Hand-over note: visit to a painting contractor

The customer paints new flats and offices with its own crews. It wants a self-driving robot that sprays interior walls and ceilings. It will run the machines itself and repair them with its own fitters, on site and with hand tools, so wearing items must come out singly. We expect to build 200 a year.

**Work**
- Rooms up to 3.0 m high: walls from 100 mm above the floor, ceilings, corners and window reveals.
- Water-based paint only, airless at 200 bar, with the tip about 300 mm from the surface.
- 60 litres of paint carried on board. No hose or mains cable may trail behind.
- Four hours of spraying on one charge.
- At least 600 mm of wall width from each standing place.
- Long strokes at 0.5 m/s, and driving at 0.5 m/s.
- Allow 3 kg at the gun's tip for paint, hose pull and recoil.

**Getting there**
- Door openings are 900 mm wide and 2.0 m high.
- The vans' tail lifts take 500 kg and a length of 1.7 m. The robot travels without paint.
- Floors are bare screed, up to 5 mm out of plane under the machine. Ramps reach 5 degrees and are driven with the machine folded down, tank full.

**Surroundings**
- Other trades work in the same rooms. The robot must notice people on every side and stop before it hurts anyone. Emergency stop to ISO 13850.
- Paint mist settles on everything, and there is dust and small rubble on the floor.

**Our side**
We have the usual machine builder's shop: turning, milling, welding, sheet and tube work, coating and assembly. Our regular suppliers cover castings, forgings, extrusions, mouldings, printed parts, rubber, gears, springs, circuit boards, drives and hydraulics.

# The design

## What the room and the door dictate

The gun must work near a 3.0 m ceiling, yet fold under a 2.0 m door. Full paint weighs 820 N, or 84 kg. With an estimated 430 kg dry, the robot drives at 514 kg. The paint is water-based, so ordinary motors will do.

| Choice | Taken | Rejected, and why |
|---|---|---|
| Base | Four Mecanum wheels | Two driven wheels and castors: these run along a wall, but the robot must turn to change its distance from it |
| Lift | Two-stage mast | One stage: 2.2 m of travel plus 0.2 m of guide length stands 2.4 m high |
| Gun motion | Cross slide, reach, yaw, pitch | Six-axis arm: a failed joint takes the whole arm out of service |
| Pump | Standard 230 V pump on an inverter | Special 48 V pump: no inverter loss, but harder for the fitters to replace |

The tank sits low and the lighter pump above it. The battery lies under the deck, between the axles.

## Standing still with the mast up

The rear axle rocks 0.8° each way on a crossed-roller bearing. Over the 440 mm track that takes up 440 × tan 0.8° = 6.1 mm, so all four wheels bear.

A rocking axle tips more easily. I estimate that a wheel lifts from 1.1 m/s² with the mast up. Normal driving uses 0.5 m/s², but the brakes can give 4 × 20 N m / 0.1015 m / 430 kg = 1.8 m/s². Two oil-filled cylinders therefore lock the axle at every stop, which raises the estimated limit to 2.2 m/s². Brakes stronger than about 24 N m would reach it, so their maker must confirm an upper limit.

Each wheel runs on two 6005 bearings in its own housing, so the gearbox carries no weight. The outer bearing's centre is 2 mm from the wheel's centre plane and takes nearly all the load.

## Lifting the gun twice as far as the stage

An AT10 belt runs round two pulleys on the stage. Its rear run is clamped to the fixed mast and its front run to the carriage. A stage travel of 1,250 mm lifts the gun 2,500 mm, from 638 to 3,138 mm with the gun level.

The uprights are 6063 profile. The same section in steel would add about 21 kg to the stage. Separate spring-applied rail brakes hold stage and carriage if the belt breaks. Each gives 1.5 kN; the stage with its load weighs about 0.7 kN.

With the arm out, the overhang puts up to about 260 N m on the 150 × 50 × 6 steel post. Taken alone, the post lets the gun lean about 3 mm at full height, which is small against a 300 mm spray distance. The uprights' bending and the guides' play come on top, so the whole lean is to be measured.

## Aiming the jet

With the gun level, its outlet lies 1 mm from the yaw axis, so yaw turns the jet almost without moving its origin. Yaw of 90° each way serves corners, and 300 mm of reach serves reveals. Pitch runs from -60° to +90°.

| Axis | Needed | Rated |
|---|---|---|
| Each wheel | 18 N m: 514 kg on 5°, at 0.5 m/s² | 40 N m |
| Lift | 1,020 N: (42 kg stage + 2 × 31 kg carriage, arm and payload) × 9.81 | 1,700 N |
| Cross slide, reach | 69 N: up to 20 kg at 2 m/s², plus 29 N of hose pull | 300 N |
| Yaw | 2.9 N m: 29 N of hose pull at 99 mm | 10 N m |
| Pitch | 2.8 N m: 3 kg at 73 mm, 8 N of recoil at 30 mm, and up to 0.4 N m from the gun's own weight | 5 N m |

The link masses are estimates. Both slides use ball screws of 10 mm lead: 300 N needs 0.53 N m at 90% efficiency, and the motor gives 0.64 N m. With 17 kg counted at the extended tip, each loaded cross-slide block carries about 1.3 kN.

## Pieces for 200 machines

This volume doesn't justify press tools or moulds.

| Family | Material | Process and what it asks |
|---|---|---|
| Chassis, tank frame, fixed mast | S235, some DC01 | Laser-cut, bent and sawn, then welded. The mast head's guide seat is milled after welding |
| Cabinet, doors | DC01, some S235 | Laser, brake, weld. Press nuts give thin sheet its threads |
| Equipment panels | Galvanised steel | Laser |
| Tank | 304 | Laser, brake, weld; bare inside |
| Uprights, cross beam | 6063-T6 | Extruded, sawn; rail seats milled 1.5 mm deep |
| Carriage, arm, head | 6061-T6 | Milled or laser-cut, with rounded inside corners |
| Stage and slide covers | 5052 | Laser, brake |
| Wheel shafts, spacers, yaw hub | C45 | Turned |
| Wheel housings | 6061-T6 | Turned |
| Pitch shaft | Stainless 303 | Turned, keyway milled |
| Belt and motor covers, hose guides | PA12 | Powder printed |
| Gun pipes | 316 tube, 12 × 2 | Bent at 26 mm radius |
| Output board | FR4 | Etched, populated |

Wheels, rails, screws, motors, pump, gun, scanners and electrics are bought.

## Paint and cables that keep moving

Paint goes from tank to pump and filter, up a welded duct to a roof union, then through the mast hose to a swivel and the gun. The union lets either pressure hose be changed alone. The duct keeps a leak away from the inverter. At the pump's 22 MPa the pipe's inner wall sees 22 × (6² + 4²) / (6² − 4²) = 57 MPa.

Three chains serve lift, carriage and cross slide. Hose and head cables then hang in a loop beside the arm, tied to a saddle at each end, so nothing slides over the saddles as the reach moves.

## People in the room

Four laser scanners cover all sides. From 0.5 m/s the robot needs 0.25 m to brake plus 0.05 m of delay, inside a 500 mm field. In doorways the field shrinks to 100 mm and speed to 0.1 m/s. A pressure-sensitive edge then stops it within 10 mm of the edge's 16 mm depth.

The stop button at the left rear can't be reached from beside the arm. Each flank therefore has another, 765 mm above the floor beside the tank frame's front post. That is about 430 mm behind the arm, and as far forward as the cable chains allow on both sides. Tank and outline leave 65 mm there. The rear button's type needs 46 mm for its head and 40 mm for its contacts, so the flanks have a shallow type: 30 mm of head, 3 mm of plate and 20 mm behind it make 53 mm. It ends 336 mm from the robot's centre line, inside the 340 mm of the safety edge. The three buttons' contacts lie in series on one input of the safety relay.

## Building and opening it

The chassis gets its axles and battery first, then the fixed mast. The stage is built and its belt clamped on the bench before it joins the mast. Tank frame, tank and wired cabinet follow, then cross slide, arm and head.

In service, the battery slides out through a side door. Four M8 screws hold the pump in an open recess. Shims set the lift belt's tension, and motor slots tension the small belts.

## Check against the brief

| Target | Verdict |
|---|---|
| 200 a year | Processes suit it; not costed |
| 900 × 2,000 mm door | Size met folded: 680 × 1,775 mm; passage with the reduced field to be tested |
| 1.7 m, 500 kg | Length met at 1,472 mm; mass estimated at 430 kg, to be weighed |
| 3.0 m rooms, from 100 mm up | Met for reach: the jet's centre meets the wall 34 mm above the floor, and the top 100 mm is sprayed with the gun tilted up. The 300 mm distance is missed near the floor. Ceilings are met for reach: pitched to 90°, the gun needs 2,026 mm of the 2,500 mm lift. Coat to be tested |
| Corners and reveals | To be tested |
| 600 mm per standing place | 400 mm stroke plus 300 mm of fan, if the tip is chosen for it; to be tested |
| 0.5 m/s strokes and driving | Met: the stage's 250 mm/s doubles to 0.5 m/s at the gun, and the wheels' 282°/s at 101.5 mm radius gives 0.5 m/s |
| 3 kg at the tip | Met on every axis by the estimates above; the swivel's friction under pressure is to be tested |
| 60 litres | Met, with about 29 mm of freeboard; the pump runs off the battery, so no hose or mains cable trails |
| 200 bar at the gun | Pump gives 220 bar; hose loss to be tested |
| Four hours | Not shown: 4,800 Wh / 1,100 W = 4.4 h when new, missed with age, but the 1,100 W is a guess. At full load the pump alone takes 26 A × 48 V = 1,250 W, which gives 3.8 h; mean draw to be tested |
| 5 mm floor, 5° ramp | Floor met at 6.1 mm. Brake torque holds to about 9°; ramp stability to be tested |
| People, ISO 13850 | Not yet met; to be tested after the changes below |
| Mist, dust and rubble | Covers, brushes and seals fitted; to be tested |
| Repair on site | Access provided; to be tested with hand tools, one wearing item at a time |

Weak spots I accept, unless a change is named:
- At -60° the jet travels about 610 mm and strikes obliquely, so the lowest strip may come out thin. Its centre passes only 13 mm from the platform's edge. Longer link plates must lower the head as far as the front scanner's view allows, and carry it forward, within the 1.7 m length, so that the pitch motor still swings clear of boom and links; will the buyer accept the distance left?
- A 900 mm door leaves 110 mm a side, 10 mm more than the reduced field. The scanners' error and the robot's wander can use that up, so the side fields for doorways must be worked out again before release.
- A wall that presses the safety edge in by 10 mm, to 330 mm from the centre line, also pushes a flank's stop button in by up to 6 mm. If the button latches, it must be released by hand; whether it survives such knocks is to be tested.
- At 1,100 W the battery misses four hours once it falls below about 92% capacity. To last until 80%, it must hold 1,100 × 4 / 0.8 = 5,500 Wh when new, which adds weight.
- There is no pressure edge at the front. Chassis and arm need an edge in front, the arm's clear of the jet at -60°. To be worked out are the chassis edge's shape round the front scanner, which comes out forward, and a way for the arm edge's lead, since the hose saddles are full.
- The scanners watch near the floor and miss hanging objects. Striking one with the mast up could tip the robot, so a safety sensor must watch the raised mast's path; its type is to be worked out.
- The pitch motor's cover passes 2.5 mm above the boom, or 1.3 mm with its belt slot fully used. A lowered head can't pass above the boom, so the redrawn links must carry it far enough forward for the cover to swing clear in front.
- The lift belt is endless, so changing it means opening both belt clamps and taking out the pulley stand and the idler's fork.
- Five large sheet designs need their edges broken by hand.

Next steps, none of them yet in the model that follows; all five hold up its release:
1. Draw the front edges and bring them into the stop circuit.
2. Choose the high sensor, add a safety input for it, since the relay's six are taken, and test its stopping distance.
3. Redraw the head's links and ask the buyer.
4. Measure the mean draw, then size the larger battery and find room for it.
5. Work out the side fields for doorways again, with the scanners' error and the robot's wander.

design.py (build123d, millimetres) builds the pieces and their assembly, and ends with product, the parts list, where each made piece names the folder of its shop programs. Its other words: bodies: what moves as one, the first standing still; joins: how the copies of a body hold; joints: a tree, each at 0 in the pose drawn; stops: copies that meet at the end of a range; couples: gears, screws, belts and cables; followers: pushed along until they touch; rolls: how it runs on the floor; cables: drawn only; order: each copy with the way it comes from, and how far; show: about six seconds of the product at work; along: threaded on before the wire is fixed; carries: the load of its use; yearly: how many are made in a year; spec: the ratings, loads, sizes and flows of such a product; drives: what moves each axis; tools: tool points with their payload; tolerances: datums, sizes and fits that matter, by piece. Part 1 of 7:

FILE: design.py
"""Indoor wall painting robot: Mecanum base, paint tank, airless pump, two-stage mast, cross slide, reach, gun yaw and pitch.

+y points toward the mast, and the cabinet's rear face is y = 0. A pair (a, b) is an extent along one axis.
Chassis, cabinet and mast pieces are drawn on the robot's datums, arm pieces about the slider, head pieces about the yaw axis.
"""

import math
from contextlib import contextmanager
from functools import cache
from typing import NamedTuple

from build123d import *


X, Y, Z = Vector(1, 0, 0), Vector(0, 1, 0), Vector(0, 0, 1)
CUT = Mode.SUBTRACT
HERE = Location()

# ---------------------------------------------------------------- sizes: body
HALF, DEPTH, CORNER = 320, 460, 50
DECK, SILL, ROOF = 400, 835, 1690
SKIN, SHEET, WEB, PLATE, SLAB = 2, 3, 4, 6, 12  # stock thicknesses
EDGE_BREAK = 0.3  # on the cut edges that a hand meets, where the piece is too long to be tumbled
PRESS = {8: 0.008, 10: 0.01}  # a k5 shaft in a bearing's bore, by its size

# chassis
DECK_T, DECK_FRONT, DECK_R, RIM = 8, 655, 70, 20
UNDER_DECK = DECK - DECK_T
NOTCH_HALF, NOTCH_Y = 120, 486
INNER = HALF - SKIN
SKIRT_Z, FLANK_Z, FLANK_FRONT, COVER_TOP = 306, 215, 628, 378
SLOT_Y, SHELF_Y, SHELF_TOP = 138, 12, 235
BAY_Y, BAY_Z = (228, 462), 139
SEAM_Y = BAY_Y[0] + WEB
BATTERY_X, BATTERY_Y, BATTERY_H = (PLATE - INNER, 248), (238.5, 408.5), 232  # pushed home, it lies against the bay's end
BATTERY_PLUG = (275, 395, 260)
DUCT, DUCT_XS, DUCT_Y = (126, 18), (225, -225), 420  # the cables' way from the cabinets into the chassis
WEB_X, POST_X, POST_Y, POST_Z = 124, 279, 613, 80
FLOOR_Z = (FLANK_Z, FLANK_Z + PLATE)
AXLE_Z0, AXLE_HALF = 62, 285
BAY_DOOR_FRONT, BAY_LATCH, BAY_HINGES = 530, (488, 295), (245, 335)
BOX_X, BOX_Y, BOX_Z = (123, 311), (668, 790), (253, 307)
LEDGE_X, LEDGE_Y, LEDGE_H, LEDGE_ARM = (114, 320), (684, 820), 21, (40, 30)
BOX_MID, CATCH_Y, LID_H, LID_GAP = sum(BOX_X) / 2, 755, 13, 4
SCANNER_AT, SCANNER_TOP = (0, 76), 298
SCANNER_BODY, FLOOR_SCANNER_BODY, FLOOR_WINDOW, FLOOR_SCANNER_FOOT = (104, 36), (80, 62), (60, 48), (60, 116, 5)
FLANK_SCANNER_AT = (284, 538)  # a floor scanner in each flank's recess watches the lane that the robot rolls into
FRONT_SCANNER_Y, SKID_Z, SKID_HALF, SKID_WAY = 830, 64, 66, (-95, 112)  # a third, level with the front wheels' faces, watches all that the arm reaches
ROCKER_Z, ROCKER_TOP, ROCKER_SWING = 150, 200, 0.8  # the rear axle rocks, so that all four wheels bear on a floor that is 6 out of plane
PIVOT_RING, PIVOT_SPLIT, PIVOT_PILOT = (55, 120, 15), 85, 50  # crossed roller ring RU85
BULKHEAD_Y, GUSSET_X = (BAY_Y[0] - SLAB, BAY_Y[0]), (261, 267)
LOCK_BODY, LOCK_Y, LOCK_Z, LOCK_ROD, LOCK_STROKE = (34, 44, 100), 178, 236, 12, 12  # two plungers ride on the axle, and lock it at every stop

# wheels: +y of a wheel's frame points outward from its axle plate
WHEEL_R, TRACK, AXLE_Y = 101.5, 440, (170, 696)
WHEEL_Y, DISC_R, DISC_T, HUB_WEB = (10, 126), 97, 8, (84, 96)
ROLLERS, ROLLER_R, ROLLER_L, ROLLER_END_R, ROLLER_PIN = 8, 20, 112, 11, 6
GUARD_R, GUARD_W, GUARD_Z, GUARD_LUG = 108, 132, 10, 5
WHEEL_BEARING, WHEEL_BEARING_Y = (25, 47, 12), (6, 60)  # 6005
DRIVE_PILOT, DRIVE_SHAFT, DRIVE_FRAME, GEARBOX_L, WHEEL_MOTOR_L = 50, 14, 60, 80, 166
DRIVE_PLUG_Y = -SLAB - GEARBOX_L - WHEEL_MOTOR_L + 8

# tank frame and tank
TUBE, FRONT_POST, REAR_POST = 30, 50, 70
BAR_Z, LOWER_WINDOW, UPPER_WINDOW = (712, 740), 230, 215
SLOT_W, SLOT_L, SLOT_ZS, PLUG_AT = 30, 111, (472, 621, 769), (88, 440)
CORNER_T, CORNER_BOLT = 6, (243, 21)
FLANK_STOP_X, FLANK_STOP_AT, STOP_PLATE_W = 306, (370, 765), 75  # sunk beside the tank, so that the buttons stay inside the safety edge's outline
TANK_HALF, TANK_Y, TANK_Z, TANK_T, TANK_R = 275, (40, 410), (474, 803), 1.5, 20
TRAY_HALF, TRAY_Y, TRAY_Z = 265, (55, 396), 458
CELLS = [(x, y) for x in (-205, 205) for y in (110, 335)]
FILL_HALF, FILL_Y, GASKET_W, GASKET_T = 130, (52, 223), 18, 3  # the shut lid squeezes its gasket by a third
LANCE_AT, RETURN_AT, VENT_AT = (-85, 340), (-20, 262), (30, 380)
SUMP, SUMP_Z, DRAIN_D, DRAIN_Z, COCK_Y = 80, 424, 25, 441, (45, 90, 122)

# cabinet
RECESS, FLOOR_TOP, CEILING = 150, SILL + SHEET, ROOF - SKIN
DOOR_Y, DOOR_Z, DOOR_DEPTH, DOOR_GAP = (62, DEPTH), (841, 1685), 20, 3
SEAL_T = 4.5  # the shut door squeezes it by a third
JAMB_X, OPENING_Y, OPENING_Z = HALF - DOOR_DEPTH - DOOR_GAP, (90, 440), (860, 1665)
REAR_DOOR_Z, REAR_LATCH, REAR_HINGES = (1373, 1685), (95, 1499), (1414, 1643)
LATCH_Y, LATCH_ZS, HINGE_ZS = 133, (981, 1457), (885, 1258, 1633)
LATCH_W, LATCH_L, LATCH_BODY, CAM_Z, CAM_L, CAM_RAMP = 37, 150, (24, 108), 40, 50, 2.2
HINGE_L, HINGE_W, HINGE_AXIS = 45, 14, 5
DOOR_SIGN, DOOR_SIGN_YS, DOOR_SIGN_Z, SIGN_T, SIGN_EDGE = (110, 152), (229, 361), 1501, 1, 8
SMALL_SIGN, TALL_SIGN, REAR_SIGN_X, SMALL_SIGN_Z, TALL_SIGN_Z = (98, 82), (98, 148), 213, 1631, 1302
HATCH_AT, HATCH_PITCH = (231, 1046), (140, 91)
POCKET_AT, POCKET, POCKET_DEPTH, BUTTON_HOLE = (209, 1518), (70, 122), 42, 22.5
LAMP_AT, LAMP_D = (270, 108), 56
SENSOR_BOX, SENSOR_Y, SENSOR_Z, TILT_AT, TILT_HALF = (218, 100, 72), 66, 1703, (50, 1738), 27
CONDUIT_D, CONDUIT_R, CONDUIT_SPAN = 50, 35, 275
BAR_H, BAR_T, BAR_Y, PUMP_BAR_Z, GUIDE_BAR_Z = 25, 10, (26, 440), 1043, 890
PUMP_X, PUMP_Y, PUMP_AXIS_Z, PUMP_SHELF_Y = 35, 85, 1245, (175, 435)
PUMP_FLOOR = PUMP_BAR_Z + BAR_H / 2 + PLATE
PUMP_COVER_Y, PUMP_COVER_Z, PUMP_COVER_W, COLLAR_Z, PUMP_FOOT = (40, 170), (1180, 1320), 114, (1138, 1172), 970
FILTER_AT, FILTER_Z, MAINS_WAY, SENSOR_WAY, GROMMET_HOLE = (-88, 130), (1100, 1220), (35, 400), (-60, 140), 20
HOSE_WAY, HOSE_DUCT, MAST_WAY, RESET_AT = (122, 285), (38, 1.5), (92, 1460), (60, 1320)
UNION_Z, UNION_TOP, UNION_REACH = 1748, 1775, 20
HOSE_END, HOSE_TURN_Y = 50, 425  # a hose's nut and ferrule are rigid for so long; the mast hose runs on straight for 80 more before it bends
SHELF_Z, INVERTER_AT = REAR_DOOR_Z[0] - 1, (-20, 210)
PANEL_X, PANEL_Y, PANEL_Z, STRIP_ZS = RECESS + SKIN + PLATE, (100, 430), (902, 1652), (925, 1600)
CROSSING_Y, CROSSING_Z = 444, (1420, 1584)  # window between the two cabinets
FAN_AT, FAN, FAN_T, FAN_HOLES = (226, 1130), 92, 25, 82.5
INLETS, OUTLETS = [FAN_AT, (-FAN_AT[0], FAN_AT[1]), (-100, 1640)], [(FAN_AT[0], 1540), (-FAN_AT[0], 1540), (100, 1640)]  # both cabinets and the inverter's
BOARD, BOARD_HOLES, BOARD_T, BOARD_LIFT = (120, 80), (110, 70), 1.6, 10
BOARD_PLUGS = {"supply": (-40, 28), "computer": (-20, 28), "modules": (0, 28), "signals": (30, 28), "gun": (-36, -28), "lamps": (-12, -28), "fans": (12, -28), "pump": (36, -28)}

# fixed mast
MAST_Y, FOOT_HALF, FOOT_TOP, MAST_FRONT = 462, 190, DECK + SLAB, 660
POST, POST_WALL, POST_TOP, POST_SKIM, KEY_WAY = (150, 50), 6, 1595, 1, 11
SIDE_TUBE, SIDE_TOP, RUNG_ZS = 25, 1400, (950, 1375)
POST_FACE = MAST_Y + POST[1]


class Guide(NamedTuple):
    """A profile rail and its block, to the catalogue: widths, heights, the block's length and hole pattern, the rail's screws."""

    rail_w: float
    rail_h: float
    block_w: float
    block_l: float
    height: float
    holes: tuple
    d: float
    pitch: float
    seat: float
    screw: float


HG20 = Guide(20, 17.5, 44, 77.5, 30, (32, 36), 5, 60, 9, 16)
HG15 = Guide(15, 15, 34, 61.4, 28, (26, 26), 4, 60, 9.7, 16)
MGN15 = Guide(15, 10, 32, 42, 16, (25, 20), 3, 40, 5.5, 12)

# stage and carriage
STAGE_TRAVEL = 1250
RAIL_X, UPRIGHT, UPRIGHT_WALLS, UPRIGHT_Z = 45, (40, 70), (5, 10), (80, 1590)
UPRIGHT_Y = (POST_FACE + HG20.height, POST_FACE + HG20.height + UPRIGHT[1])
BELT_Y, LIFT_RAIL_L = sum(UPRIGHT_Y) / 2, 1500
FIXED_BLOCK_ZS, CARRIAGE_BLOCK_ZS, BRAKE_L, BRAKE_COIL = (1392, 1538), (145, 288), 60, 33
LAND = 1.5  # each rail's seat is milled so deep, and the rail is pushed against the edge that this leaves
STOP_BLOCK, STOP_Z, STAGE_SENSOR_Z = (40, 30, 40), 1353, 1328  # the stage's buffers meet the block 3 past the stroke, 15 before its rails would enter the blocks
LIFT_Z, IDLER_Z, LIFT_PULLEY_R, LIFT_BELT_W, BELT_T = 1645, 140, 31, 25, 2  # AT10, 20 teeth
LIFT_LEAD, IDLER_BEARING, IDLER_W = 200, (17, 35, 10), 28  # 6003
SHIMS, SHIM_T, FORK = 6, 0.5, (48, 40)  # each shim taken from under the idler's fork adds about 300 N to the belt, which is set to 1,500 N
CLAMP_W, CLAMP_L, CLAMP_T, FIXED_CLAMP_Z, CARRIAGE_CLAMP_Z = 44, 140, 8, 1500, 240
CLAMP_PLATE_L = 130  # each plate holds thirteen teeth, and stays clear of the idler over the buffers' whole stroke
CLAMP_REACH = BELT_Y - LIFT_PULLEY_R - BELT_T - POST_FACE
HEAD_Y, HEAD_TOP, MOUNT_X = (515, 639), UPRIGHT_Z[1] + SLAB, (-54, -24)
HEAD_HALF, HEAD_CUT_X = 70, 52  # the head's right front corner is cut off, for the carriage brake's lead passes it at the top of the lift
STAND_X, STAND_BEARING = (32, 48), (20, 42, 12)  # 6004, which shares the belt's 3.2 kN with the gearbox's neck
STAND_BORE = STAND_BEARING[1] - 0.02  # N7
LIFT_FRAME, LIFT_GEARBOX_L, LIFT_MOTOR_L, LIFT_PILOT, LIFT_SHAFT = 80, 92, 176, 60, 20
STAGE_HALF, STAGE_Y, STAGE_Z, CAP_T, FOOT_T = 112, (494, 678), (160, 1710), 10, 10
UNDER_CAP = STAGE_Z[1] - CAP_T
STANDOFF_YS, STANDOFF_ZS = (BELT_Y - 18, BELT_Y + 18), (200, 995, 1435, 1550)
BELLOWS_HALF, BELLOWS_BACK, PLEAT, BRUSH_T = 56, 661, 28, 1.5
CARRIAGE_Y, CARRIAGE_HALF, CARRIAGE_Z = UPRIGHT_Y[1] + HG20.height, 74.5, (103, 430)  # the plate meets its buffers 3 below the stroke
HANGER_X, HANGER_Z = (60, 74), (330, 480)
BRAKE_WAY_Z = 362  # the carriage brake's lead leaves through a hanger
BUFFER_D, BUFFER_H, BUFFER_XS = 20, 20, (-11, 11)  # a pair at each end of the lift
GUARD_GAP = 15  # the pulley guard stays clear of the mast's head while the lower buffers give
CEILING_SENSOR = (-205, 648)


class Chain(NamedTuple):
    """A cable chain: its section, bend radius and link pitch, and the lengths of its fixed and its moving run."""

    width: float
    thick: float
    radius: float
    pitch: float
    fixed: float
    moving: float


LIFT_CHAIN, LIFT_CHAIN_AT = Chain(57, 50, 73, 46, 725, 622), (-221, 564, 965)
MAIN_CHAIN, MAIN_CHAIN_AT = Chain(108, 44, 72, 46, 1180, 50), (246, 586, 510)
CHAIN_PIVOT = 30  # the main chain hangs from a pin so far above the roof: near the top of the lift it swings out level, with 33 to spare
CHAIN_HANGER_Y = (378, 480)
CONDUIT_XS, HOSE_X = (LIFT_CHAIN_AT[0], 262), 210
CROSS_CHAIN, CROSS_CHAIN_AT = Chain(84, 36, 70, 68, 192, 192), (-92, 812, 604)  # at the left end of the stroke its bend stays 5 inside the safety edge

# cross slide
SLIDE_X, CROSS_TRAVEL = 110, 400
BEAM_X, BEAM_Y, BEAM_Z, BEAM_WALLS = (-288, 282), (688, 720), (384, 480), (6, 10)
BEAM_TOP = BEAM_Z[1] + 2
SLIDE_TRIP, SLIDE_SENSOR_GAP = 5, 2  # each limit switch trips so far past the stroke, across this air gap
CROSS_Y, CROSS_Z, CROSS_RAIL_GAP, CROSS_RAIL_L, CROSS_BLOCK_X = 766, sum(BEAM_Z) / 2, 60, 560, 32
SLIDER_Y, SLIDER_HALF, EAR, STRIP_Y = (BEAM_Y[1] + HG15.height, 796), 63, 12, 788
SCREW_D, SCREW_LEAD, NUT_D, NUT_L, NUT_FLANGE = 12, 10, 24, 38, (40, 30, 8)  # 1210 ball screw
IDLE_BEARING, FIXED_BEARING, DRIVE_END = (8, 22, 7), (10, 26, 8), 8  # 608 and 6000, on the screw ends for FF10 and FK10 supports
BELT_CENTRES, PULLEY_R, PULLEY_HUB, PULLEY_W, SMALL_BELT_W = 90, 15.3, 7, 13, 9  # HTD 5M, 20 teeth
TAKE_UP = (-2, 1.5)  # each small belt's motor slides so far in its slots: in to fit the belt, out to tension it
SERVO_FRAME, SERVO_L, SERVO_PILOT, SERVO_SHAFT = 60, 105, 50, 14
BELT_COVER_Y, BELT_COVER_Z, BELT_COVER_DEPTH, COVER_WALL, BELT_LEAN = (699, STRIP_Y), (376, 578), 38, 2.5, 7
TRAY_RAIL_X, TRAY_RAIL_Z, TRAY_HOLE, TRAY_PITCH = (-298, 125), (559, 610), 30, 60
TRAY_POSTS, TRAY_POST_W = (-275, 113), 46

# arm, about the slider's centre line
REACH_TRAVEL = 300
ARM_HALF, ARM_T, ARM_TOP, ROOT_Z = 46, 8, 463, 360
ROOT_Y = (SLIDER_Y[1], SLIDER_Y[1] + SLAB)
NOSE_Y, REACH_Z, SADDLE_Y, SADDLE_T = (1168, 1180), 426, (1040, 1250), 9
REACH_RAIL_X, REACH_BLOCK_YS, REACH_RAIL_L = 30, (1151, 1227), 440
BOOM_Y, BOOM_HALF, BOOM_T = (815, 1260), 47, 8
BOOM_Z = ARM_TOP + MGN15.height
NUT_BRACKET_Y, NECK_X, NECK_R = (826, 856), (7.5, 13), 4.5  # its neck passes beside the screw's cover
SCREW_COVER_T, SADDLE_SLOT, SLOT_R = 1.5, (3, 14), 5.25
GUIDE_YS, GUIDE_R, GUIDE_T, GUIDE_W, EAR_TOP = (1002, 1104), 38, 6, 54, 583  # the hose and the head's cables hang between two saddles, left of the arm
LINK_T, LINK_TOP, LINK_LOW, LINK_RUN, LINK_W = 6, (1176, 1262), (1277, 1385), 70, 47
PLATFORM_Y, PLATFORM_Z = (1285, 1446), (387, 397)  # its nose and the cage end short of the jet at the lowest pitch
CAGE_Y, CAGE_Z = (1388, 1444), 321

# head, about the yaw axis; the gun about the pitch axis
YAW_Y, YAW_BOX, YAW_PILOT, YAW_SHAFT, YAW_MOTOR_Y = 1370, 60, 44, 12, (-205, -62)
RING, HUB_T, TABLE_T = (20, 70, 12), 5, 10  # crossed roller ring RU42
TABLE_Z = PLATFORM_Z[1] + RING[2] + HUB_T
TABLE_TOP = TABLE_Z + TABLE_T
CHEEK_X, CHEEK_T = 42, 8
CHEEK_OUT = CHEEK_X + CHEEK_T
PITCH_AT, PITCH_MOTOR_AT, PITCH_MOTOR_L, PITCH_FRAME, PITCH_PILOT = (-65, 608), (0, 513), 120, 42, 30
PITCH_BEARING, PITCH_SHAFT = (10, 22, 6), 12  # 6900
PITCH_RANGE, PITCH_STOP_R, OVERRUN = (-60, 90), 17, 3  # the stop pins meet so many degrees past the range
KEY, KEY_TOP, KEY_X = 4, 7.5, (-40, 16)  # DIN 6885 for a 12 mm shaft
GUN_Z, GUN_W, GUN_Y, TIP_Y, CRADLE_SET_XS = 30, 40, (-58, 28), 66, (-10, 10)
PIPE_D, PIPE_WALL, PIPE_R, LOOP_X, LOOP_Z, SOCKET_Z = 12, 2, 26, (-118, 26), 124, (52, 64)
RISER_X, RISER_Y, RISER_Z, RISER_KNEE, RISER_SLOPE = -72, -36, (458, 590), 492, 40
WHISKER_AT, EYE_AT, HUB_AT = (2, 570), (0, 546), (0, 480)

# ---------------------------------------------------------------- sketch and feature helpers
THREAD_PITCH = {3: 0.5, 4: 0.7, 5: 0.8, 6: 1, 8: 1.25}
CLEARANCE = {3: 3.4, 4: 4.5, 5: 5.5, 6: 6.6, 8: 9}
COUNTERBORE = {3: 6.5, 4: 7.5, 5: 9.5, 6: 11, 8: 14}
CAP, BUTTON, DOWEL = "ISO4762", "ISO7380", "ISO2338"
WASHER = {3: (3.2, 7, 0.5), 5: (5.3, 10, 1)}  # ISO 7089
PRESS_NUT, NUT_SHANK = {3: (4.2, 5.5, 2.8), 4: (5.4, 7, 3.2)}, 1.9  # hole, body and height of the nuts for thin sheet


def plan(z):
    """Sketch in x and y; extrudes upward."""
    return Plane.XY.offset(z)


def side(x):
    """Sketch in y and z; extrudes toward +x."""
    return Plane.YZ.offset(x)


def front(y):
    """Sketch in x and z; extrudes toward -y."""
    return Plane.XZ.offset(-y)


def span(extent):
    return extent[1] - extent[0]


def mid(extent):
    return (extent[0] + extent[1]) / 2


def about(centre, size):
    return centre - size / 2, centre + size / 2


def grid(w, h, at=(0, 0)):
    return [(at[0] + i * w / 2, at[1] + j * h / 2) for i in (-1, 1) for j in (-1, 1)]


def circle_of(diameter, count, start=0):
    return [(diameter / 2 * math.cos(a), diameter / 2 * math.sin(a)) for a in (math.radians(start + 360 * k / count) for k in range(count))]


def symmetric(*corners):
    """The right half of an outline, and its mirror image."""
    return [*corners, *((-c[0], *c[1:]) for c in reversed(corners))]


def rounded_path(points, radii, closed=False):
    """Lines through the points, with an arc at each corner that has a radius."""
    runs = []
    for k, (b, r) in enumerate(zip(points, radii)):
        if not r or not closed and k in (0, len(points) - 1):
            runs.append((b, None, b))
            continue
        u, v = (points[k - 1] - b).normalized(), (points[(k + 1) % len(points)] - b).normalized()
        half = math.radians(u.get_angle(v)) / 2
        runs.append((b + u * (r / math.tan(half)), b + (u + v).normalized() * (r / math.sin(half) - r), b + v * (r / math.tan(half))))
    edges = []
    for k, (start, crown, end) in enumerate(runs):
        if crown is not None:
            edges.append(Edge.make_three_point_arc(start, crown, end))
        following = runs[(k + 1) % len(runs)][0]
        if (closed or k < len(runs) - 1) and (following - end).length > 1e-6:
            edges.append(Edge.make_line(end, following))
    return Wire(edges)


def outline(*corners, mode=Mode.ADD):
    """A polygon in the open sketch; a third number rounds that corner."""
    add(Face(rounded_path([Vector(c[0], c[1]) for c in corners], [c[2] if len(c) > 2 else 0 for c in corners], closed=True)), mode=mode)


def panel(u, v, r=0, mode=Mode.ADD):
    outline((u[0], v[0], r), (u[1], v[0], r), (u[1], v[1], r), (u[0], v[1], r), mode=mode)


def circles(d, points, mode=CUT):
    with Locations(*points):
        Circle(d / 2, mode=mode)


def folded(t, *corners):
    """The section of bent sheet, t thick to the left of the line. The inside radius is t, or a corner's third number."""
    points = [Vector(c[0], c[1]) for c in corners]
    lefts = [Z.cross((b - a).normalized()) for a, b in zip(points, points[1:])]
    near, far = [], []
    for k, (corner, point) in enumerate(zip(corners, points)):
        before, after = lefts[max(k - 1, 0)], lefts[min(k, len(lefts) - 1)]
        other, turn = point + (before + after) * (t / (1 + before.dot(after))), before.cross(after).Z
        inside = corner[2] if len(corner) > 2 else t
        radii = (0, 0) if abs(turn) < 1e-9 else (inside + t, inside) if turn > 0 else (inside, inside + t)
        near.append((point.X, point.Y, radii[0]))
        far.append((other.X, other.Y, radii[1]))
    outline(*near, *reversed(far))


def brushed(blank, t):
    """A sheet that no table can hold: its cut edges are broken by hand, on both faces; screw holes stay square."""
    with BuildPart() as p:
        add(blank)
        normals = {}
        for face in p.faces():
            for edge in face.edges():
                normals.setdefault(edge, []).append(face.normal_at(edge @ 0.5))
        square = [edge for edge, pair in normals.items() if abs(pair[0].dot(pair[-1])) < 0.01]
        chamfer([edge for edge in square if abs(edge.length - t) > 0.01 and not edge.is_closed], EDGE_BREAK)
    return p.part


def block(x, y, z, mode=Mode.ADD):
    with Locations((mid(x), mid(y), mid(z))):
        Box(abs(span(x)), abs(span(y)), abs(span(z)), mode=mode)


def rods(d, way, length, *starts, mode=Mode.ADD):
    with Locations(*(Location(Plane(start, z_dir=way)) for start in starts)):
        Cylinder(d / 2, length, align=(Align.CENTER, Align.CENTER, Align.MIN), mode=mode)


def pan(plane, u, v, depth, t):
    """A sheet pan: its floor lies on the plane, and four flanges rise from it. The corners are drawn open, and welded shut after bending"""
    with BuildPart() as p:
        with BuildSketch(Plane(plane.from_local_coords((0, v[1] - 2 * t, 0)), plane.x_dir, -plane.y_dir)):
            folded(t, (u[0], depth), (u[0], 0), (u[1], 0), (u[1], depth))
        extrude(amount=span(v) - 4 * t)
        with BuildSketch(Plane(plane.from_local_coords((u[0] + 2 * t, 0, 0)), plane.y_dir, plane.x_dir)):
            folded(t, (v[0], depth), (v[0], 0), (v[1], 0), (v[1], depth))
        extrude(amount=span(u) - 4 * t)
    return p.part


def box_tube(plane, u, v, wall, length):
    """A length of rectangular steel tube, from the plane along its normal."""
    with BuildPart() as p:
        with BuildSketch(plane):
            panel(u, v, 1.5 * wall)
            panel((u[0] + wall, u[1] - wall), (v[0] + wall, v[1] - wall), 0.5 * wall, CUT)
        extrude(amount=length)
    return p.part


def round_tube(start, way, d, wall, length):
    with BuildPart() as p:
        rods(d, way, length, start)
        rods(d - 2 * wall, way, length, start, mode=CUT)
    return p.part


def flat(plane, t, *corners):
    """A plain plate without holes."""
    with BuildPart() as p:
        with BuildSketch(plane):
            outline(*corners)
        extrude(amount=t)
    return p.part


def rectangle(u, v):
    return (u[0], v[0]), (u[1], v[0]), (u[1], v[1]), (u[0], v[1])


def turned(axis, *profile):
    """A round piece from (radius, position) points along the x, y or z axis."""
    with BuildPart() as p:
        with BuildSketch(Plane.XZ if axis == Axis.Z else Plane.XY):
            outline(*((c[1], c[0], *c[2:]) if axis == Axis.X else c for c in profile))
        revolve(axis=axis)
    return p.part


def frame(origin, x_dir, z_dir):
    return Location(Plane(origin, x_dir, z_dir))


def direction(place, way=Z):
    return (place * Pos(way)).position - place.position


class Screws(NamedTuple):
    """A set of like screws: the thickness that they clamp, and where their heads bear."""

    kind: str
    d: float
    length: float
    grip: float
    seats: tuple

    def at(self, *places):
        return self._replace(seats=tuple(place * seat for place in places for seat in self.seats))

    def mirrored(self):
        flip = lambda v: Vector(-v.X, v.Y, v.Z)
        return self._replace(seats=tuple(Location(Plane(flip(s.position), z_dir=flip(direction(s)))) for s in self.seats))

    def paired(self):
        return self._replace(seats=self.seats + self.mirrored().seats)

    def threads(self):
        """The tapped holes, as a bought piece lists them."""
        point = lambda seat, depth: [round(v, 3) for v in (seat * Pos(0, 0, -depth)).position]
        return [{"male": False, "d": self.d, "pitch": THREAD_PITCH[self.d], "from": point(s, self.grip), "to": point(s, self.length + 1.5)} for s in self.seats]


def screws(kind, d, length, grip, way, points):
    return Screws(kind, d, length, grip, tuple(Location(Plane(point, z_dir=way)) for point in points))


def one_side(group, sign):
    return group._replace(seats=tuple(seat for seat in group.seats if seat.position.X * sign > 0))


def bore_along(group, d, start, end):
    with Locations(*(seat * Pos(0, 0, -(start + end) / 2) for seat in group.seats)):
        Cylinder(d / 2, end - start, mode=CUT)


def clear(*groups, sunk=0):
    """Clearance holes, counterbored so far above the heads' seats."""
    for group in groups:
        bore_along(group, CLEARANCE[group.d], 0, group.grip)
        if sunk:
            bore_along(group, COUNTERBORE[group.d], -sunk, 0)


def tap(*groups, past=6):
    """Holes tapped through a wall or plate."""
    for group in groups:
        bore_along(group, group.d, group.grip, group.length + past)


def tap_blind(*groups):
    """Blind tapped holes: the thread runs past the screw's tip, and the tap drill past the thread."""
    for group in groups:
        pitch = THREAD_PITCH[group.d]
        depth = group.length + math.ceil(2 * pitch)
        bore_along(group, group.d, group.grip, depth)
        bore_along(group, group.d - pitch, depth, depth + math.ceil(2 * pitch + 0.5))


def ream(*groups):
    """Holes for dowel pins, which stand like screws with their outer ends at the seats."""
    for group in groups:
        bore_along(group, group.d, -4, group.length + 2)


def take_up_slots(motor, away, pilot, fixing, wall):
    """Slots in a wall for a motor's pilot and screws, to be cut from it; away is the way that tightens the belt."""
    with BuildPart() as p:
        for d, place in ((pilot, motor), *((CLEARANCE[fixing.d], motor * seat * Pos(0, 0, -fixing.grip)) for seat in fixing.seats)):
            with BuildSketch(Plane(place.position, away, direction(motor))), Locations((mid(TAKE_UP), 0)):
                SlotCenterToCenter(span(TAKE_UP), d)
            extrude(amount=wall)
    return p.part


def nut_holes(*groups):
    for group in groups:
        if group.seats:
            bore_along(group, PRESS_NUT[group.d][0], group.grip, group.grip + SHEET)


def tapped(*groups):
    """The threaded holes of a bought piece."""
    for group in groups:
        bore_along(group, group.d, group.grip, group.length + 1.5)


def thread(male, d, pitch, start, end):
    return [{"male": male, "d": d, "pitch": pitch, "from": list(start), "to": list(end)}]


# ---------------------------------------------------------------- the list of pieces
S235, DC01, GALVANISED, C45 = "mild steel S235", "steel DC01", "galvanised steel DX51D", "steel C45"
AL6061, AL6063, AL5052, SS304, SS316 = "aluminium 6061-T6", "aluminium 6063-T6", "aluminium 5052-H32", "stainless steel 304", "stainless steel 316"
GREY, MAGENTA, BLACK, YELLOW, LIGHT = "#3e3e3e paint", "#fa2a9e paint", "#161616 paint", "#fcd505 paint", "#c9c9c9 paint"
ANODISED, STAINLESS, STEEL, PLASTIC, RUBBER = "aluminium", "stainless steel", "steel", "black plastic", "black rubber"
PIECES = {}


def made(name, material, finish, **more):
    PIECES[name] = {"folder": name.lower().replace(" ", "_"), "material": material, "finish": finish, **more}
    return cache


def bought(name, sold_as, material, finish, grams, threads=(), **more):
    PIECES[name] = {"bought": sold_as, "material": material, "finish": finish, "grams": grams, **({"threads": list(threads)} if threads else {}), **more}
    return cache


# ---------------------------------------------------------------- standard parts
HEADS = {CAP: {3: (5.5, 3, 2.5), 4: (7, 4, 3), 5: (8.5, 5, 4), 6: (10, 6, 5), 8: (13, 8, 6)}, BUTTON: {3: (5.7, 1.65, 2), 4: (7.6, 2.2, 2.5), 5: (9.5, 2.75, 3), 6: (10.5, 3.3, 4)}}
RING_SPLIT = 0.32  # how far a ball bearing's inner ring reaches from bore to outside


@cache
def make_screw(kind, d, length):
    across, high, key = HEADS[kind][d]
    crown = [(across / 2, high)] if kind == CAP else [(across / 2, 0.25 * high), (0.36 * across, 0.7 * high), (0.25 * across, high)]
    with BuildPart() as p:
        add(turned(Axis.Z, (0, -length), (d / 2, -length), (d / 2, 0), (across / 2, 0), *crown, (0, high)))
        with BuildSketch(plan(high)):
            RegularPolygon(key / 2, 6, major_radius=False)
        extrude(amount=-0.55 * high, mode=CUT)
    return p.part


@cache
def make_set_screw(d, length):
    with BuildPart() as p:
        rods(d, -Z, length, (0, 0, 0))
        with BuildSketch():
            RegularPolygon(d / 4, 6, major_radius=False)
        extrude(amount=-2, mode=CUT)
    return p.part


@cache
def make_nut(d, across, high):
    with BuildPart() as p:
        with BuildSketch():
            RegularPolygon(across / 2, 6, major_radius=False)
            Circle(d / 2, mode=CUT)
        extrude(amount=high)
    return p.part


@cache
def make_washer(d):
    bore, outside, t = WASHER[d]
    return turned(Axis.Z, *rectangle((bore / 2, outside / 2), (0, t)))


@cache
def make_dowel(d, length):
    r, edge = d / 2, 0.1 * d
    return turned(Axis.Z, (0, 0), (r - edge, 0), (r, edge), (r, length - edge), (r - edge, length), (0, length))


def press_nut(d):
    """Its body lies behind the sheet, whose back is z = 0."""
    hole, body, high = PRESS_NUT[d]
    shank = hole / 2 + 0.02
    return turned(Axis.Z, (d / 2, -high), (body / 2, -high), (body / 2, 0), (shank, 0), (shank, NUT_SHANK), (d / 2, NUT_SHANK))


def press_nut_piece(d):
    return bought(f"Knurled press nut M{d}", f"knurled self-clinching nut M{d}", "stainless steel 420", STAINLESS, {3: 0.5, 4: 0.8}[d], thread(False, d, THREAD_PITCH[d], (0, 0, NUT_SHANK), (0, 0, -PRESS_NUT[d][2])))


@press_nut_piece(3)
def make_press_nut_3():
    return press_nut(3)


@press_nut_piece(4)
def make_press_nut_4():
    return press_nut(4)


def ball_track(radius, width, play):
    """The balls, which lock the rings together, are drawn as a band of the outer ring that runs in the inner ring's groove"""
    low, high = about(width / 2, width / 3 - 2 * play)
    return (radius, low), (radius - 0.6, low), (radius - 0.6, high), (radius, high)


@cache
def make_inner_ring(size):
    bore, outside, width = size
    land = (bore + RING_SPLIT * (outside - bore)) / 2
    return turned(Axis.Z, (bore / 2, 0), (land, 0), *ball_track(land, width, 0), (land, width), (bore / 2, width))


@cache
def make_outer_ring(size):
    bore, outside, width = size
    inside, land = (bore + RING_SPLIT * (outside - bore)) / 2 + 0.03, (outside - 0.3 * (outside - bore)) / 2
    return turned(Axis.Z, (inside, 0.3), (land, 0.3), (land, 0), (outside / 2, 0), (outside / 2, width), (land, width), (land, width - 0.3), (inside, width - 0.3), *ball_track(inside, width, 0.03)[::-1])


def make_standoff(across, d, length, stud):
    """A male-female hexagon spacer, standing on z = 0."""
    with BuildPart() as p:
        with BuildSketch():
            RegularPolygon(across / 2, 6, major_radius=False)
        extrude(amount=length)
        rods(d, -Z, stud, (0, 0, 0))
        rods(d, -Z, min(12, length - 2), (0, 0, length), mode=CUT)
    return p.part


def rail_screws(guide, length):
    """A rail lies on z = 0 and runs along y, about its middle."""
    count = int((length - 20) // guide.pitch) + 1
    return screws(CAP, guide.d, guide.screw, guide.seat, Z, [(0, (k - (count - 1) / 2) * guide.pitch, guide.seat) for k in range(count)])


def block_screws(guide, grip, length):
    return screws(CAP, guide.d, length, grip, Z, [(x, y, guide.height + grip) for x, y in grid(*guide.holes)])


def rail_section(guide, mode=Mode.ADD):
    half, high = guide.rail_w / 2, guide.rail_h
    outline(*symmetric((half, 0), (half, 0.45 * high), (half - 1.5, 0.6 * high), (half, 0.75 * high), (half, high)), mode=mode)


def make_rail(guide, length):
    with BuildPart() as p:
        with BuildSketch(front(length / 2)):
            rail_section(guide)
        extrude(amount=length)
        clear(rail_screws(guide, length), sunk=guide.rail_h)
    return p.part


def make_guide_block(guide):
    with BuildPart() as p:
        with BuildSketch(front(guide.block_l / 2)):
            panel(about(0, guide.block_w), (0.28 * guide.rail_h, guide.height))
            rail_section(guide, CUT)
        extrude(amount=guide.block_l)
        tapped(block_screws(guide, 0, guide.d + 1))
    return p.part


def keyed(d, key, length, mode=Mode.ADD):
    """A shaft up from z = 0 with its DIN 6885 key toward +x, or the room for both."""
    rods(d, Z, length, (0, 0, 0), mode=mode)
    block((0, d / 2 + 0.4 * key + 0.3 * (mode is CUT)), about(0, key), (0, length), mode)


def square_body(plane, size, length, edge):
    """A motor's or gearbox's square body with cut corners."""
    h = size / 2
    return flat(plane, length, *symmetric((h - edge, -h), (h, edge - h), (h, h - edge), (h - edge, h)))


def seams(size, *planes):
    """The joints between the housings of a square motor."""
    for plane in planes:
        with BuildSketch(plane) as ring:
            Rectangle(size + 2, size + 2)
            Rectangle(size - 2, size - 2, mode=CUT)
        extrude(ring.sketch, amount=1, mode=CUT)


def make_belt(centres, r, width):
    """A toothed belt round two like pulleys, at the origin and up +y; only its back is drawn"""
    with BuildPart() as p:
        with BuildSketch(), Locations((0, centres / 2)):
            SlotCenterToCenter(centres, 2 * (r + BELT_T), rotation=90)
            SlotCenterToCenter(centres, 2 * r, rotation=90, mode=CUT)
        extrude(amount=width / 2, both=True)
    return p.part


def pulley_teeth(r, width, groove, count=20):
    """A toothed rim about z = 0."""
    with BuildPart() as p:
        with BuildSketch():
            Circle(r)
            circles(groove, circle_of(2 * r - groove / 3, count))
        extrude(amount=width / 2, both=True)
    return p.part


# ================================================================ wheels
WHEELS = {  # the wheel's frame, and the hand of its rollers
    "rear left": (Pos(-TRACK / 2, AXLE_Y[0], WHEEL_R) * Rot(0, 0, 180), -1),
    "rear right": (Pos(TRACK / 2, AXLE_Y[0], WHEEL_R) * Rot(0, 0, 180), 1),
    "front left": (Pos(-TRACK / 2, AXLE_Y[1], WHEEL_R), 1),
    "front right": (Pos(TRACK / 2, AXLE_Y[1], WHEEL_R), -1),
}
WHEEL_PLACES = [place for place, hand in WHEELS.values()]
HOUSING_FLANGE, HOUSING_WAIST, SHAFT_FLANGE, SHAFT_HOLLOW, SHAFT_NOSE, NUT_T = (88, 8), 21, (60, 10), 19.5, HUB_WEB[0] + 4, 7
HOUSING_SCREWS = screws(CAP, 5, 30, HOUSING_FLANGE[1] + SLAB, Y, [(x, HOUSING_FLANGE[1], z) for x, z in circle_of(70, 4, 45)])
WHEEL_BOLTS = screws(CAP, 6, 20, span(HUB_WEB), Y, [(x, HUB_WEB[1], z) for x, z in circle_of(46, 6)])
DISC_SCREWS = screws(BUTTON, 4, 8, SKIN, Y, [(x, WHEEL_Y[1] + SKIN, z) for x, z in circle_of(172, 6, 15)])
GUARD_SCREWS = screws(BUTTON, 5, 12, GUARD_LUG, Y, [(x, GUARD_LUG, 82) for x in (-25, 25)])
NUT_SPAN = (WHEEL_BEARING_Y[0] - SKIN - NUT_T, WHEEL_BEARING_Y[0] - SKIN)
SPACER_Y = (WHEEL_BEARING_Y[0] + WHEEL_BEARING[2], WHEEL_BEARING_Y[1])
SHAFT_THREAD_END = WHEEL_BEARING_Y[0] + 0.5
SHAFT_TAIL, KEYED_TO, WHEEL_KEY = NUT_SPAN[0] - 3, 26, (5, DRIVE_SHAFT / 2 + 2.3)  # DIN 6885 keyway: width, and reach from the axis
# The four brakes stop the robot at 1.8 m/s2 at most. The rear axle is locked before they bite, so with the mast up it would tip only from 2.2,
# and all four wheels keep load on a slope of 8 degrees.
WHEEL_DRIVE = "servo gearmotor 48 V 400 W, planetary 40:1, 45 N m at its output, with absolute safety encoder and brake 20 N m"  # 1.27 N m x 40 x 0.9


def roller_places(hand):
    return [Rot(0, 360 * k / ROLLERS, 0) * Location(Plane((0, mid(WHEEL_Y), ROLLER_R - WHEEL_R), z_dir=(hand, 1, 0))) for k in range(ROLLERS)]


def rim_notches(start):
    """The recesses for the roller pins' nuts."""
    with PolarLocations(DISC_R, ROLLERS, start):
        RectangleRounded(10, 16, 2, mode=CUT)


def mecanum_hub(hand):
    reach = span(WHEEL_Y) / 2 - DISC_T
    lead = hand * math.degrees(math.atan2(reach, WHEEL_R - ROLLER_R))
    with BuildPart() as p:
        for y, start in ((WHEEL_Y[0] + DISC_T, -lead), (WHEEL_Y[1], lead)):
            with BuildSketch(front(y)):
                Circle(DISC_R)
                rim_notches(start + 10 * math.copysign(1, start))
            extrude(amount=DISC_T)
        rods(104, Y, span(WHEEL_Y), (0, WHEEL_Y[0], 0))
        with Locations(*roller_places(hand)):
            Cylinder(ROLLER_PIN / 2, 2 * (reach + 2) * math.sqrt(2))
        rods(92, -Y, HUB_WEB[0], (0, HUB_WEB[0], 0), mode=CUT)
        rods(70, Y, WHEEL_Y[1], (0, HUB_WEB[1], 0), mode=CUT)
        rods(30, Y, span(HUB_WEB), (0, HUB_WEB[0], 0), mode=CUT)
        clear(WHEEL_BOLTS)
        tapped(DISC_SCREWS)
    return p.part


MECANUM = {hand: f"Mecanum wheel 203 mm, 250 kg, {word} hand" for hand, word in ((-1, "left"), (1, "right"))}


@bought("Left-hand Mecanum hub", MECANUM[-1], "aluminium", "#4a4a4a paint", 3300, DISC_SCREWS.threads())
def make_left_hand_mecanum_hub():
    return mecanum_hub(-1)


@bought("Right-hand Mecanum hub", MECANUM[1], "aluminium", "#4a4a4a paint", 3300, DISC_SCREWS.threads())
def make_right_hand_mecanum_hub():
    return mecanum_hub(1)


@bought("Left-hand Mecanum roller", MECANUM[-1], "polyurethane", PLASTIC, 170)
@bought("Right-hand Mecanum roller", MECANUM[1], "polyurethane", PLASTIC, 170)
def make_mecanum_roller():
    half = ROLLER_L / 2
    with BuildPart() as p:
        with BuildSketch(Plane.XZ):
            with BuildLine():
                ThreePointArc((ROLLER_END_R, -half), (ROLLER_R, 0), (ROLLER_END_R, half))
                Polyline((ROLLER_END_R, half), (ROLLER_PIN / 2, half), (ROLLER_PIN / 2, -half), (ROLLER_END_R, -half))
            make_face()
        revolve(axis=Axis.Z)
    return p.part


@made("Wheel disc", DC01, "#4a4a4a paint")
def make_wheel_disc():
    with BuildPart() as p:
        with BuildSketch(front(WHEEL_Y[1] + SKIN)):
            Circle(DISC_R)
            rim_notches(0)
        extrude(amount=SKIN)
        clear(DISC_SCREWS)
    return p.part


@made("Wheel housing", AL6061, ANODISED)
def make_wheel_housing():  # its waist is 0.1 shorter than the spacer, so that the nut puts no load on the balls
    seat, (inner, outer), width = WHEEL_BEARING[1] / 2, WHEEL_BEARING_Y, WHEEL_BEARING[2]
    flange, thick, spigot, end = HOUSING_FLANGE[0] / 2, HOUSING_FLANGE[1], DRIVE_PILOT / 2 - 0.02, outer + width
    with BuildPart() as p:
        add(turned(Axis.Y, (seat + 0.3, -3), (spigot - 0.3, -3), (spigot, -2.7), (spigot, 0), (flange, 0), (flange, thick), (29, thick), (29, end - 1), (28, end),
                   (seat + 0.5, end), (seat, end - 0.5), (seat, outer), (HOUSING_WAIST, outer), (HOUSING_WAIST, inner + width + 0.1), (seat, inner + width + 0.1), (seat, -2.7)))
        clear(HOUSING_SCREWS)
    return p.part


@made("Wheel shaft", C45, "blackened steel", threads=thread(True, WHEEL_BEARING[0], 1.5, (0, SHAFT_TAIL, 0), (0, SHAFT_THREAD_END, 0)))
def make_wheel_shaft():
    r, tail, shoulder, face = WHEEL_BEARING[0] / 2, SHAFT_TAIL, WHEEL_BEARING_Y[1] + WHEEL_BEARING[2], HUB_WEB[0]
    flange, back = SHAFT_FLANGE[0] / 2, HUB_WEB[0] - SHAFT_FLANGE[1]
    with BuildPart() as p:
        add(turned(Axis.Y, (DRIVE_SHAFT / 2 + 0.5, tail), (r - 1, tail), (r, tail + 1), (r, shoulder), (15.5, shoulder), (15.5, back), (flange, back), (flange, face),
                   (14.98, face), (14.98, SHAFT_NOSE - 0.5), (14.5, SHAFT_NOSE), (SHAFT_HOLLOW / 2, SHAFT_NOSE), (SHAFT_HOLLOW / 2, KEYED_TO), (DRIVE_SHAFT / 2, KEYED_TO), (DRIVE_SHAFT / 2, tail + 0.5)))
        block(about(0, WHEEL_KEY[0]), (tail, KEYED_TO), (0, WHEEL_KEY[1]), CUT)
        bore_along(WHEEL_BOLTS, WHEEL_BOLTS.d, WHEEL_BOLTS.grip, WHEEL_BOLTS.grip + SHAFT_FLANGE[1])
    return p.part


@made("Wheel spacer", C45, "blackened steel")
def make_wheel_spacer():  # the lock nut clamps both inner rings and this against the shaft's shoulder
    return turned(Axis.Y, *rectangle((WHEEL_BEARING[0] / 2 + 0.1, 15), SPACER_Y))


@bought("Wheel washer", "support washer DIN 988 25 x 32 x 2", "steel", STEEL, 5)
def make_wheel_washer():
    return turned(Axis.Y, *rectangle((WHEEL_BEARING[0] / 2 + 0.05, 16), (NUT_SPAN[1], WHEEL_BEARING_Y[0])))


@bought("Wheel lock nut", "self-locking shaft nut M25x1.5", "steel", STEEL, 25, thread(False, WHEEL_BEARING[0], 1.5, (0, NUT_SPAN[0], 0), (0, NUT_SPAN[1], 0)))
def make_wheel_lock_nut():
    with BuildPart() as p:
        add(turned(Axis.Y, (12.5, NUT_SPAN[0]), (19, NUT_SPAN[0]), (19, NUT_SPAN[1] - 2), (15.5, NUT_SPAN[1]), (12.5, NUT_SPAN[1])))
        with BuildSketch(front(NUT_SPAN[1])), PolarLocations(19, 4):
            Rectangle(4, 5)
        extrude(amount=NUT_T, mode=CUT)
    return p.part

@bought("Wheel gearbox", WHEEL_DRIVE, "steel", "#555555 paint", 1100, HOUSING_SCREWS.threads())
def make_wheel_gearbox():
    with BuildPart() as p:
        add(square_body(front(-SLAB), DRIVE_FRAME, GEARBOX_L, 2))
        rods(DRIVE_PILOT - 0.04, Y, 3, (0, -SLAB, 0))
        rods(DRIVE_SHAFT, -Y, GEARBOX_L + 3, (0, 3 - SLAB, 0), mode=CUT)
        tapped(HOUSING_SCREWS)
    return p.part


@bought("Wheel motor", WHEEL_DRIVE, "aluminium", BLACK, 1900)
def make_wheel_motor():
    face = -SLAB - GEARBOX_L
    with BuildPart() as p:
        add(square_body(front(face), DRIVE_FRAME, 12, 2))
        add(square_body(front(face), DRIVE_FRAME, WHEEL_MOTOR_L, 6))
        block(about(0, 24), about(DRIVE_PLUG_Y, 14), (0, DRIVE_FRAME / 2 + 6))
    return p.part


@bought("Wheel drive output", WHEEL_DRIVE, "steel", STEEL, 200)
def make_wheel_drive_output():
    with BuildPart() as p:
        rods(DRIVE_SHAFT, Y, GEARBOX_L + 33, (0, -SLAB - GEARBOX_L, 0))
        block(about(0, WHEEL_KEY[0]), (-2, 19), (0, DRIVE_SHAFT / 2 + 2))
    return p.part


@made("Mudguard", DC01, GREY)
def make_mudguard():
    with BuildPart() as p:
        with BuildSketch(front(GUARD_W)):
            Circle(GUARD_R + SKIN)
            Circle(GUARD_R, mode=CUT)
            far = 2 * GUARD_R
            outline((0, 0), (far, far * GUARD_Z / GUARD_R), (far, -far), (-far, -far), (-far, far * GUARD_Z / GUARD_R), mode=CUT)
        extrude(amount=GUARD_W)
    return p.part


@made("Mudguard lug", S235, GREY)
def make_mudguard_lug():
    with BuildPart() as p:
        with BuildSketch(front(GUARD_LUG)):
            Circle(GUARD_R)
            panel((-45, 45), (70, 2 * GUARD_R), 4, Mode.INTERSECT)
        extrude(amount=GUARD_LUG)
        clear(GUARD_SCREWS)
    return p.part


# ================================================================ hinges and latches: the door's face is y = 0, the outside -y
HINGE_SCREWS = screws(BUTTON, 3, 8, 3, -Y, [(10, -3, z) for z in (-14, 14)])
HINGE_POST_SCREWS = HINGE_SCREWS.mirrored()
LATCH_SCREWS = screws(BUTTON, 4, 6, SKIN, Y, [(0, SKIN, z) for z in (-62, 62)])
CAM_DEPTH = HALF - JAMB_X + SKIN
CAM_SCREW = screws(BUTTON, 5, 10, 0, Y, [(0, CAM_DEPTH + SHEET, 0)])
HINGE, LATCH = "butt hinge 45 x 28, zinc alloy", "swing-handle cabinet latch 150 x 37 with quarter-turn cam"
BAY_HINGE_PLACES = [Pos(HALF, SEAM_Y + 1.5, z) * Rot(0, 0, 90) for z in BAY_HINGES]
BAY_LATCH_PLACE = Pos(HALF, *BAY_LATCH) * Rot(0, 0, 90)


@bought("Hinge post leaf", HINGE, "zinc", BLACK, 22)
def make_hinge_post_leaf():
    with BuildPart() as p:
        block((-HINGE_W, -2), (-3, 0), about(0, HINGE_L))
        rods(2 * HINGE_AXIS - 0.4, Z, HINGE_L, (0, -HINGE_AXIS, -HINGE_L / 2))
        rods(2 * HINGE_AXIS + 0.2, Z, 21, (0, -HINGE_AXIS, -10.5), mode=CUT)
        rods(4, Z, HINGE_L, (0, -HINGE_AXIS, -HINGE_L / 2))
        clear(HINGE_POST_SCREWS)
    return p.part


@bought("Hinge door leaf", HINGE, "zinc", BLACK, 18)
def make_hinge_door_leaf():
    with BuildPart() as p:
        block((5.2, HINGE_W), (-3, 0), about(0, HINGE_L))
        block((2.5, HINGE_W), (-3, 0), about(0, 21))
        rods(2 * HINGE_AXIS - 0.4, Z, 21, (0, -HINGE_AXIS, -10.5))
        rods(4, Z, HINGE_L, (0, -HINGE_AXIS, -HINGE_L / 2), mode=CUT)
        clear(HINGE_SCREWS)
    return p.part


@bought("Latch", LATCH, "zinc", "#9c9c9c paint", 210, LATCH_SCREWS.threads())
def make_latch():
    with BuildPart() as p:
        with BuildSketch(front(0)):
            SlotOverall(LATCH_L, LATCH_W, rotation=90)
        extrude(amount=7)
        fillet(p.faces().sort_by(Axis.Y)[0].edges(), 2)
        with BuildSketch(front(-5)):
            SlotOverall(LATCH_L - 26, 20, rotation=90)
        extrude(amount=2, mode=CUT)
        with BuildSketch(front(-5)), Locations((0, 13)):
            SlotOverall(94, 15, rotation=90)
        extrude(amount=6)
        rods(15, -Y, 5, (0, -5, -48))
        block(about(0, 2), (-10, -7), about(-48, 8), CUT)
        block(about(0, LATCH_BODY[0] - 1), (0, 18), about(0, LATCH_BODY[1] - 1))
        rods(10, Y, 16, (0, 2, CAM_Z), mode=CUT)
        tapped(LATCH_SCREWS)
    return p.part


@bought("Latch spindle", LATCH, "steel", "zinc steel", 15, CAM_SCREW.threads())
def make_latch_spindle():
    with BuildPart() as p:
        rods(10, Y, CAM_DEPTH - 2, (0, 2, 0))
        block(about(0, 7), (CAM_DEPTH, CAM_DEPTH + SHEET), about(0, 7))
        tapped(CAM_SCREW)
    return p.part


@bought("Latch cam", "straight cam 50 mm with bevelled edges for a quarter-turn latch", "steel", "zinc steel", 18)
def make_latch_cam():  # its bevel rides up on the jamb and draws the door onto its seal
    with BuildPart() as p:
        with BuildSketch(front(CAM_DEPTH + SHEET)):
            panel((-8, CAM_L), about(0, 16), 5)
        extrude(amount=SHEET - CAM_RAMP)
        extrude(p.faces().sort_by(Axis.Y)[0], amount=CAM_RAMP, taper=60)
        with BuildSketch(front(CAM_DEPTH + SHEET)):
            panel((-8, 10), about(0, 16), 5)
        extrude(amount=SHEET)
        block(about(0, 7), (CAM_DEPTH, CAM_DEPTH + SHEET), about(0, 7), CUT)
    return p.part


@bought("Cranked latch cam", "cranked cam 36 mm for a quarter-turn latch", "steel", "zinc steel", 20)
def make_cranked_latch_cam():
    back, tip = CAM_DEPTH + SHEET, SKIN + WEB + 0.3
    with BuildPart() as p:
        with BuildSketch(plan(-7)):
            outline((-8, CAM_DEPTH), (24, CAM_DEPTH), (24, tip), (36, tip), (36, tip + SHEET), (27, tip + SHEET), (27, back), (-8, back))
        extrude(amount=14)
        block(about(0, 7), (CAM_DEPTH, back), about(0, 7), CUT)
    return p.part


def latch_cut_out(*places):
    for place in places:
        with Locations(place * Pos(0, SKIN / 2, 0)):
            Box(LATCH_BODY[0], SKIN, LATCH_BODY[1], mode=CUT)
    clear(LATCH_SCREWS.at(*places))


# ================================================================ chassis
MAST_BOLTS = screws(CAP, 8, 20, SLAB, Z, [(170, y, FOOT_TOP) for y in (480, 545, 610)]).paired()
FRAME_REAR_BOLTS = screws(CAP, 8, 16, CORNER_T, Z, [(*CORNER_BOLT, DECK + CORNER_T)]).paired()
FRAME_FRONT_BOLTS = screws(CAP, 8, 20, SLAB, Z, [(x, DEPTH - TUBE / 2, DECK + SLAB) for x in (110, 260)]).paired()
CELL_SCREWS = screws(CAP, 6, 16, 8, Z, [(x, 0, 8) for x in (-44, 44)])
CELL_PLACES = [Pos(x, y, DECK) for x, y in CELLS]
BATTERY_SCREWS = screws(CAP, 8, 12, WEB, -Z, [(x, y, BAY_Z) for x, y in grid(240, 110, (0, mid(BATTERY_Y)))])
BAY_END_SCREWS = screws(BUTTON, 4, 6, SKIN, -X, [(-HALF, y, z) for y in (247, 447) for z in (157, 359)])
FLANK_SCREWS = screws(BUTTON, 4, 8, SKIN, X, [(HALF, y, z) for y in (548, 612) for z in (235, 359)])
SCANNER_SCREWS = screws(CAP, 4, 10, 5, -Z, [(x, y, SHELF_TOP - WEB - 5) for x, y in grid(120, 60, SCANNER_AT)])
BOX_SCREWS = screws(BUTTON, 5, 10, 2 * SKIN, Z, [(BOX_MID, y, BOX_Z[0] + SKIN) for y in (705, 765)])
CATCH_SCREWS = screws(BUTTON, 3, 10, 5, X, [(BOX_X[1] + 5, CATCH_Y + y, BOX_Z[0] + 26) for y in (-16, 16)])
CATCH_PLACES = [HERE, Pos(2 * BOX_MID, 2 * CATCH_Y, 0) * Rot(0, 0, 180)]
SKIRT_SCREWS = [  # they hold the harness's clips, which aren't drawn
    screws(BUTTON, 4, 8, 0, way, points)
    for way, points in ((-X, [(-HALF, 223, z) for z in (241, 291)]), (X, [(HALF, 206, z) for z in (241, 291)]), (-Y, [(x, 0, 365) for x in (-219, 219)]))
]
FLOOR_SCANNER_SCREWS = screws(CAP, 4, 10, FLOOR_SCANNER_FOOT[2], Z, [(x, y, FLOOR_SCANNER_FOOT[2]) for x, y in grid(36, 98)])
FRONT_SCANNER = Pos(0, FRONT_SCANNER_Y, SKID_Z + PLATE) * Rot(0, 0, 90)
FLANK_SCANNERS = {sign: Pos(sign * FLANK_SCANNER_AT[0], FLANK_SCANNER_AT[1], FLANK_Z) * Rot(180, 0, 0) for sign in (-1, 1)}
SKID_SCREWS = screws(CAP, 6, 16, PLATE, Y, [(x, AXLE_Y[1] + PLATE, z) for x, z in grid(90, 34, (0, SKID_WAY[1]))])
LOCK_X = GUSSET_X[0] - LOCK_BODY[0] / 2
LOCK_SCREWS = screws(CAP, 6, 40, LOCK_BODY[0], -X, [(GUSSET_X[0] - LOCK_BODY[0], y, z) for y, z in grid(28, LOCK_BODY[2] - 24, (LOCK_Y, LOCK_Z + LOCK_BODY[2] / 2))])
PIVOT_Y = (BULKHEAD_Y[0] - PIVOT_RING[2], BULKHEAD_Y[0])
PIVOT = Pos(0, 0, ROCKER_Z)
PIVOT_OUTER_SCREWS = screws(CAP, 5, 20, 9.6, -Y, [(x, PIVOT_Y[1] - 9.6, z) for x, z in circle_of(105, 8, 22.5)])
PIVOT_INNER_SCREWS = screws(CAP, 5, 40, PIVOT_Y[0] - AXLE_Y[0], -Y, [(x, AXLE_Y[0], z) for x, z in circle_of(65, 8)])
ROCKER_STOP_Z = ROCKER_TOP + GUSSET_X[1] * math.tan(math.radians(ROCKER_SWING))
EDGE_LEAD = (-HALF - WEB, DUCT_Y, UNDER_DECK - 6)
DECK_WAYS = {  # the place and diameter of each cable that passes the deck
    "plus": (BATTERY_PLUG[0] + 6, DUCT_Y, 10),
    "minus": (BATTERY_PLUG[0] - 6, DUCT_Y, 10),
    **{corner: (place.position.X - math.copysign(15, place.position.X) * corner.startswith("front"), DUCT_Y, 8) for corner, (place, hand) in WHEELS.items()},
    **{name: (x, y, 5) for name, (x, y) in zip(("rear field", "front field", "rear data", "front data"), grid(8, 7, (-172, DUCT_Y)))},
    **{name: (x, y, 5) for name, (x, y) in zip(("left field", "left data", "right field", "right data"), grid(41, 7, (-212.5, DUCT_Y)))},
    "locks": (-184, DUCT_Y, 5),
    "edge": (-245, DUCT_Y, 4),
}
BOX_PLACES = [HERE, Pos(-2 * BOX_MID, 0, 0)]


def duct_slots():
    for x in DUCT_XS:
        panel(about(x, DUCT[0]), about(DUCT_Y, DUCT[1]), 8, CUT)


@bought("Duct bush", "self-adhesive oblong cable bush 126 x 18", "rubber EPDM", RUBBER, 9)
def make_duct_bush():
    with BuildPart() as p:
        for grow, length, mode in ((4, 2, Mode.ADD), (-0.1, -SHEET, Mode.ADD), (-3, 2, CUT), (-3, -SHEET, CUT)):
            with BuildSketch():
                RectangleRounded(DUCT[0] + grow, DUCT[1] + grow, 8 + grow / 2)
            extrude(amount=length, mode=mode)
    return p.part


def cable_entry(sign):
    """A plug for the deck's slot that stands proud of spilt paint, and grips each cable."""
    with BuildPart() as p:
        for grow, amount in ((0, -DECK_T / 2), (1.6, 20)):
            with BuildSketch(plan(DECK)), Locations((sign * DUCT_XS[0], DUCT_Y)):
                RectangleRounded(DUCT[0] + grow, DUCT[1] + grow, 8 + grow / 2)
            extrude(amount=amount)
        for x, y, d in DECK_WAYS.values():
            if x * sign > 0:
                rods(d + 0.4, Z, 30, (x, y, UNDER_DECK), mode=CUT)
    return p.part


@bought("Left cable entry", "split cable entry IP65 for a 126 x 18 slot, twelve cables", "rubber EPDM", RUBBER, 55)
def make_left_cable_entry():
    return cable_entry(-1)
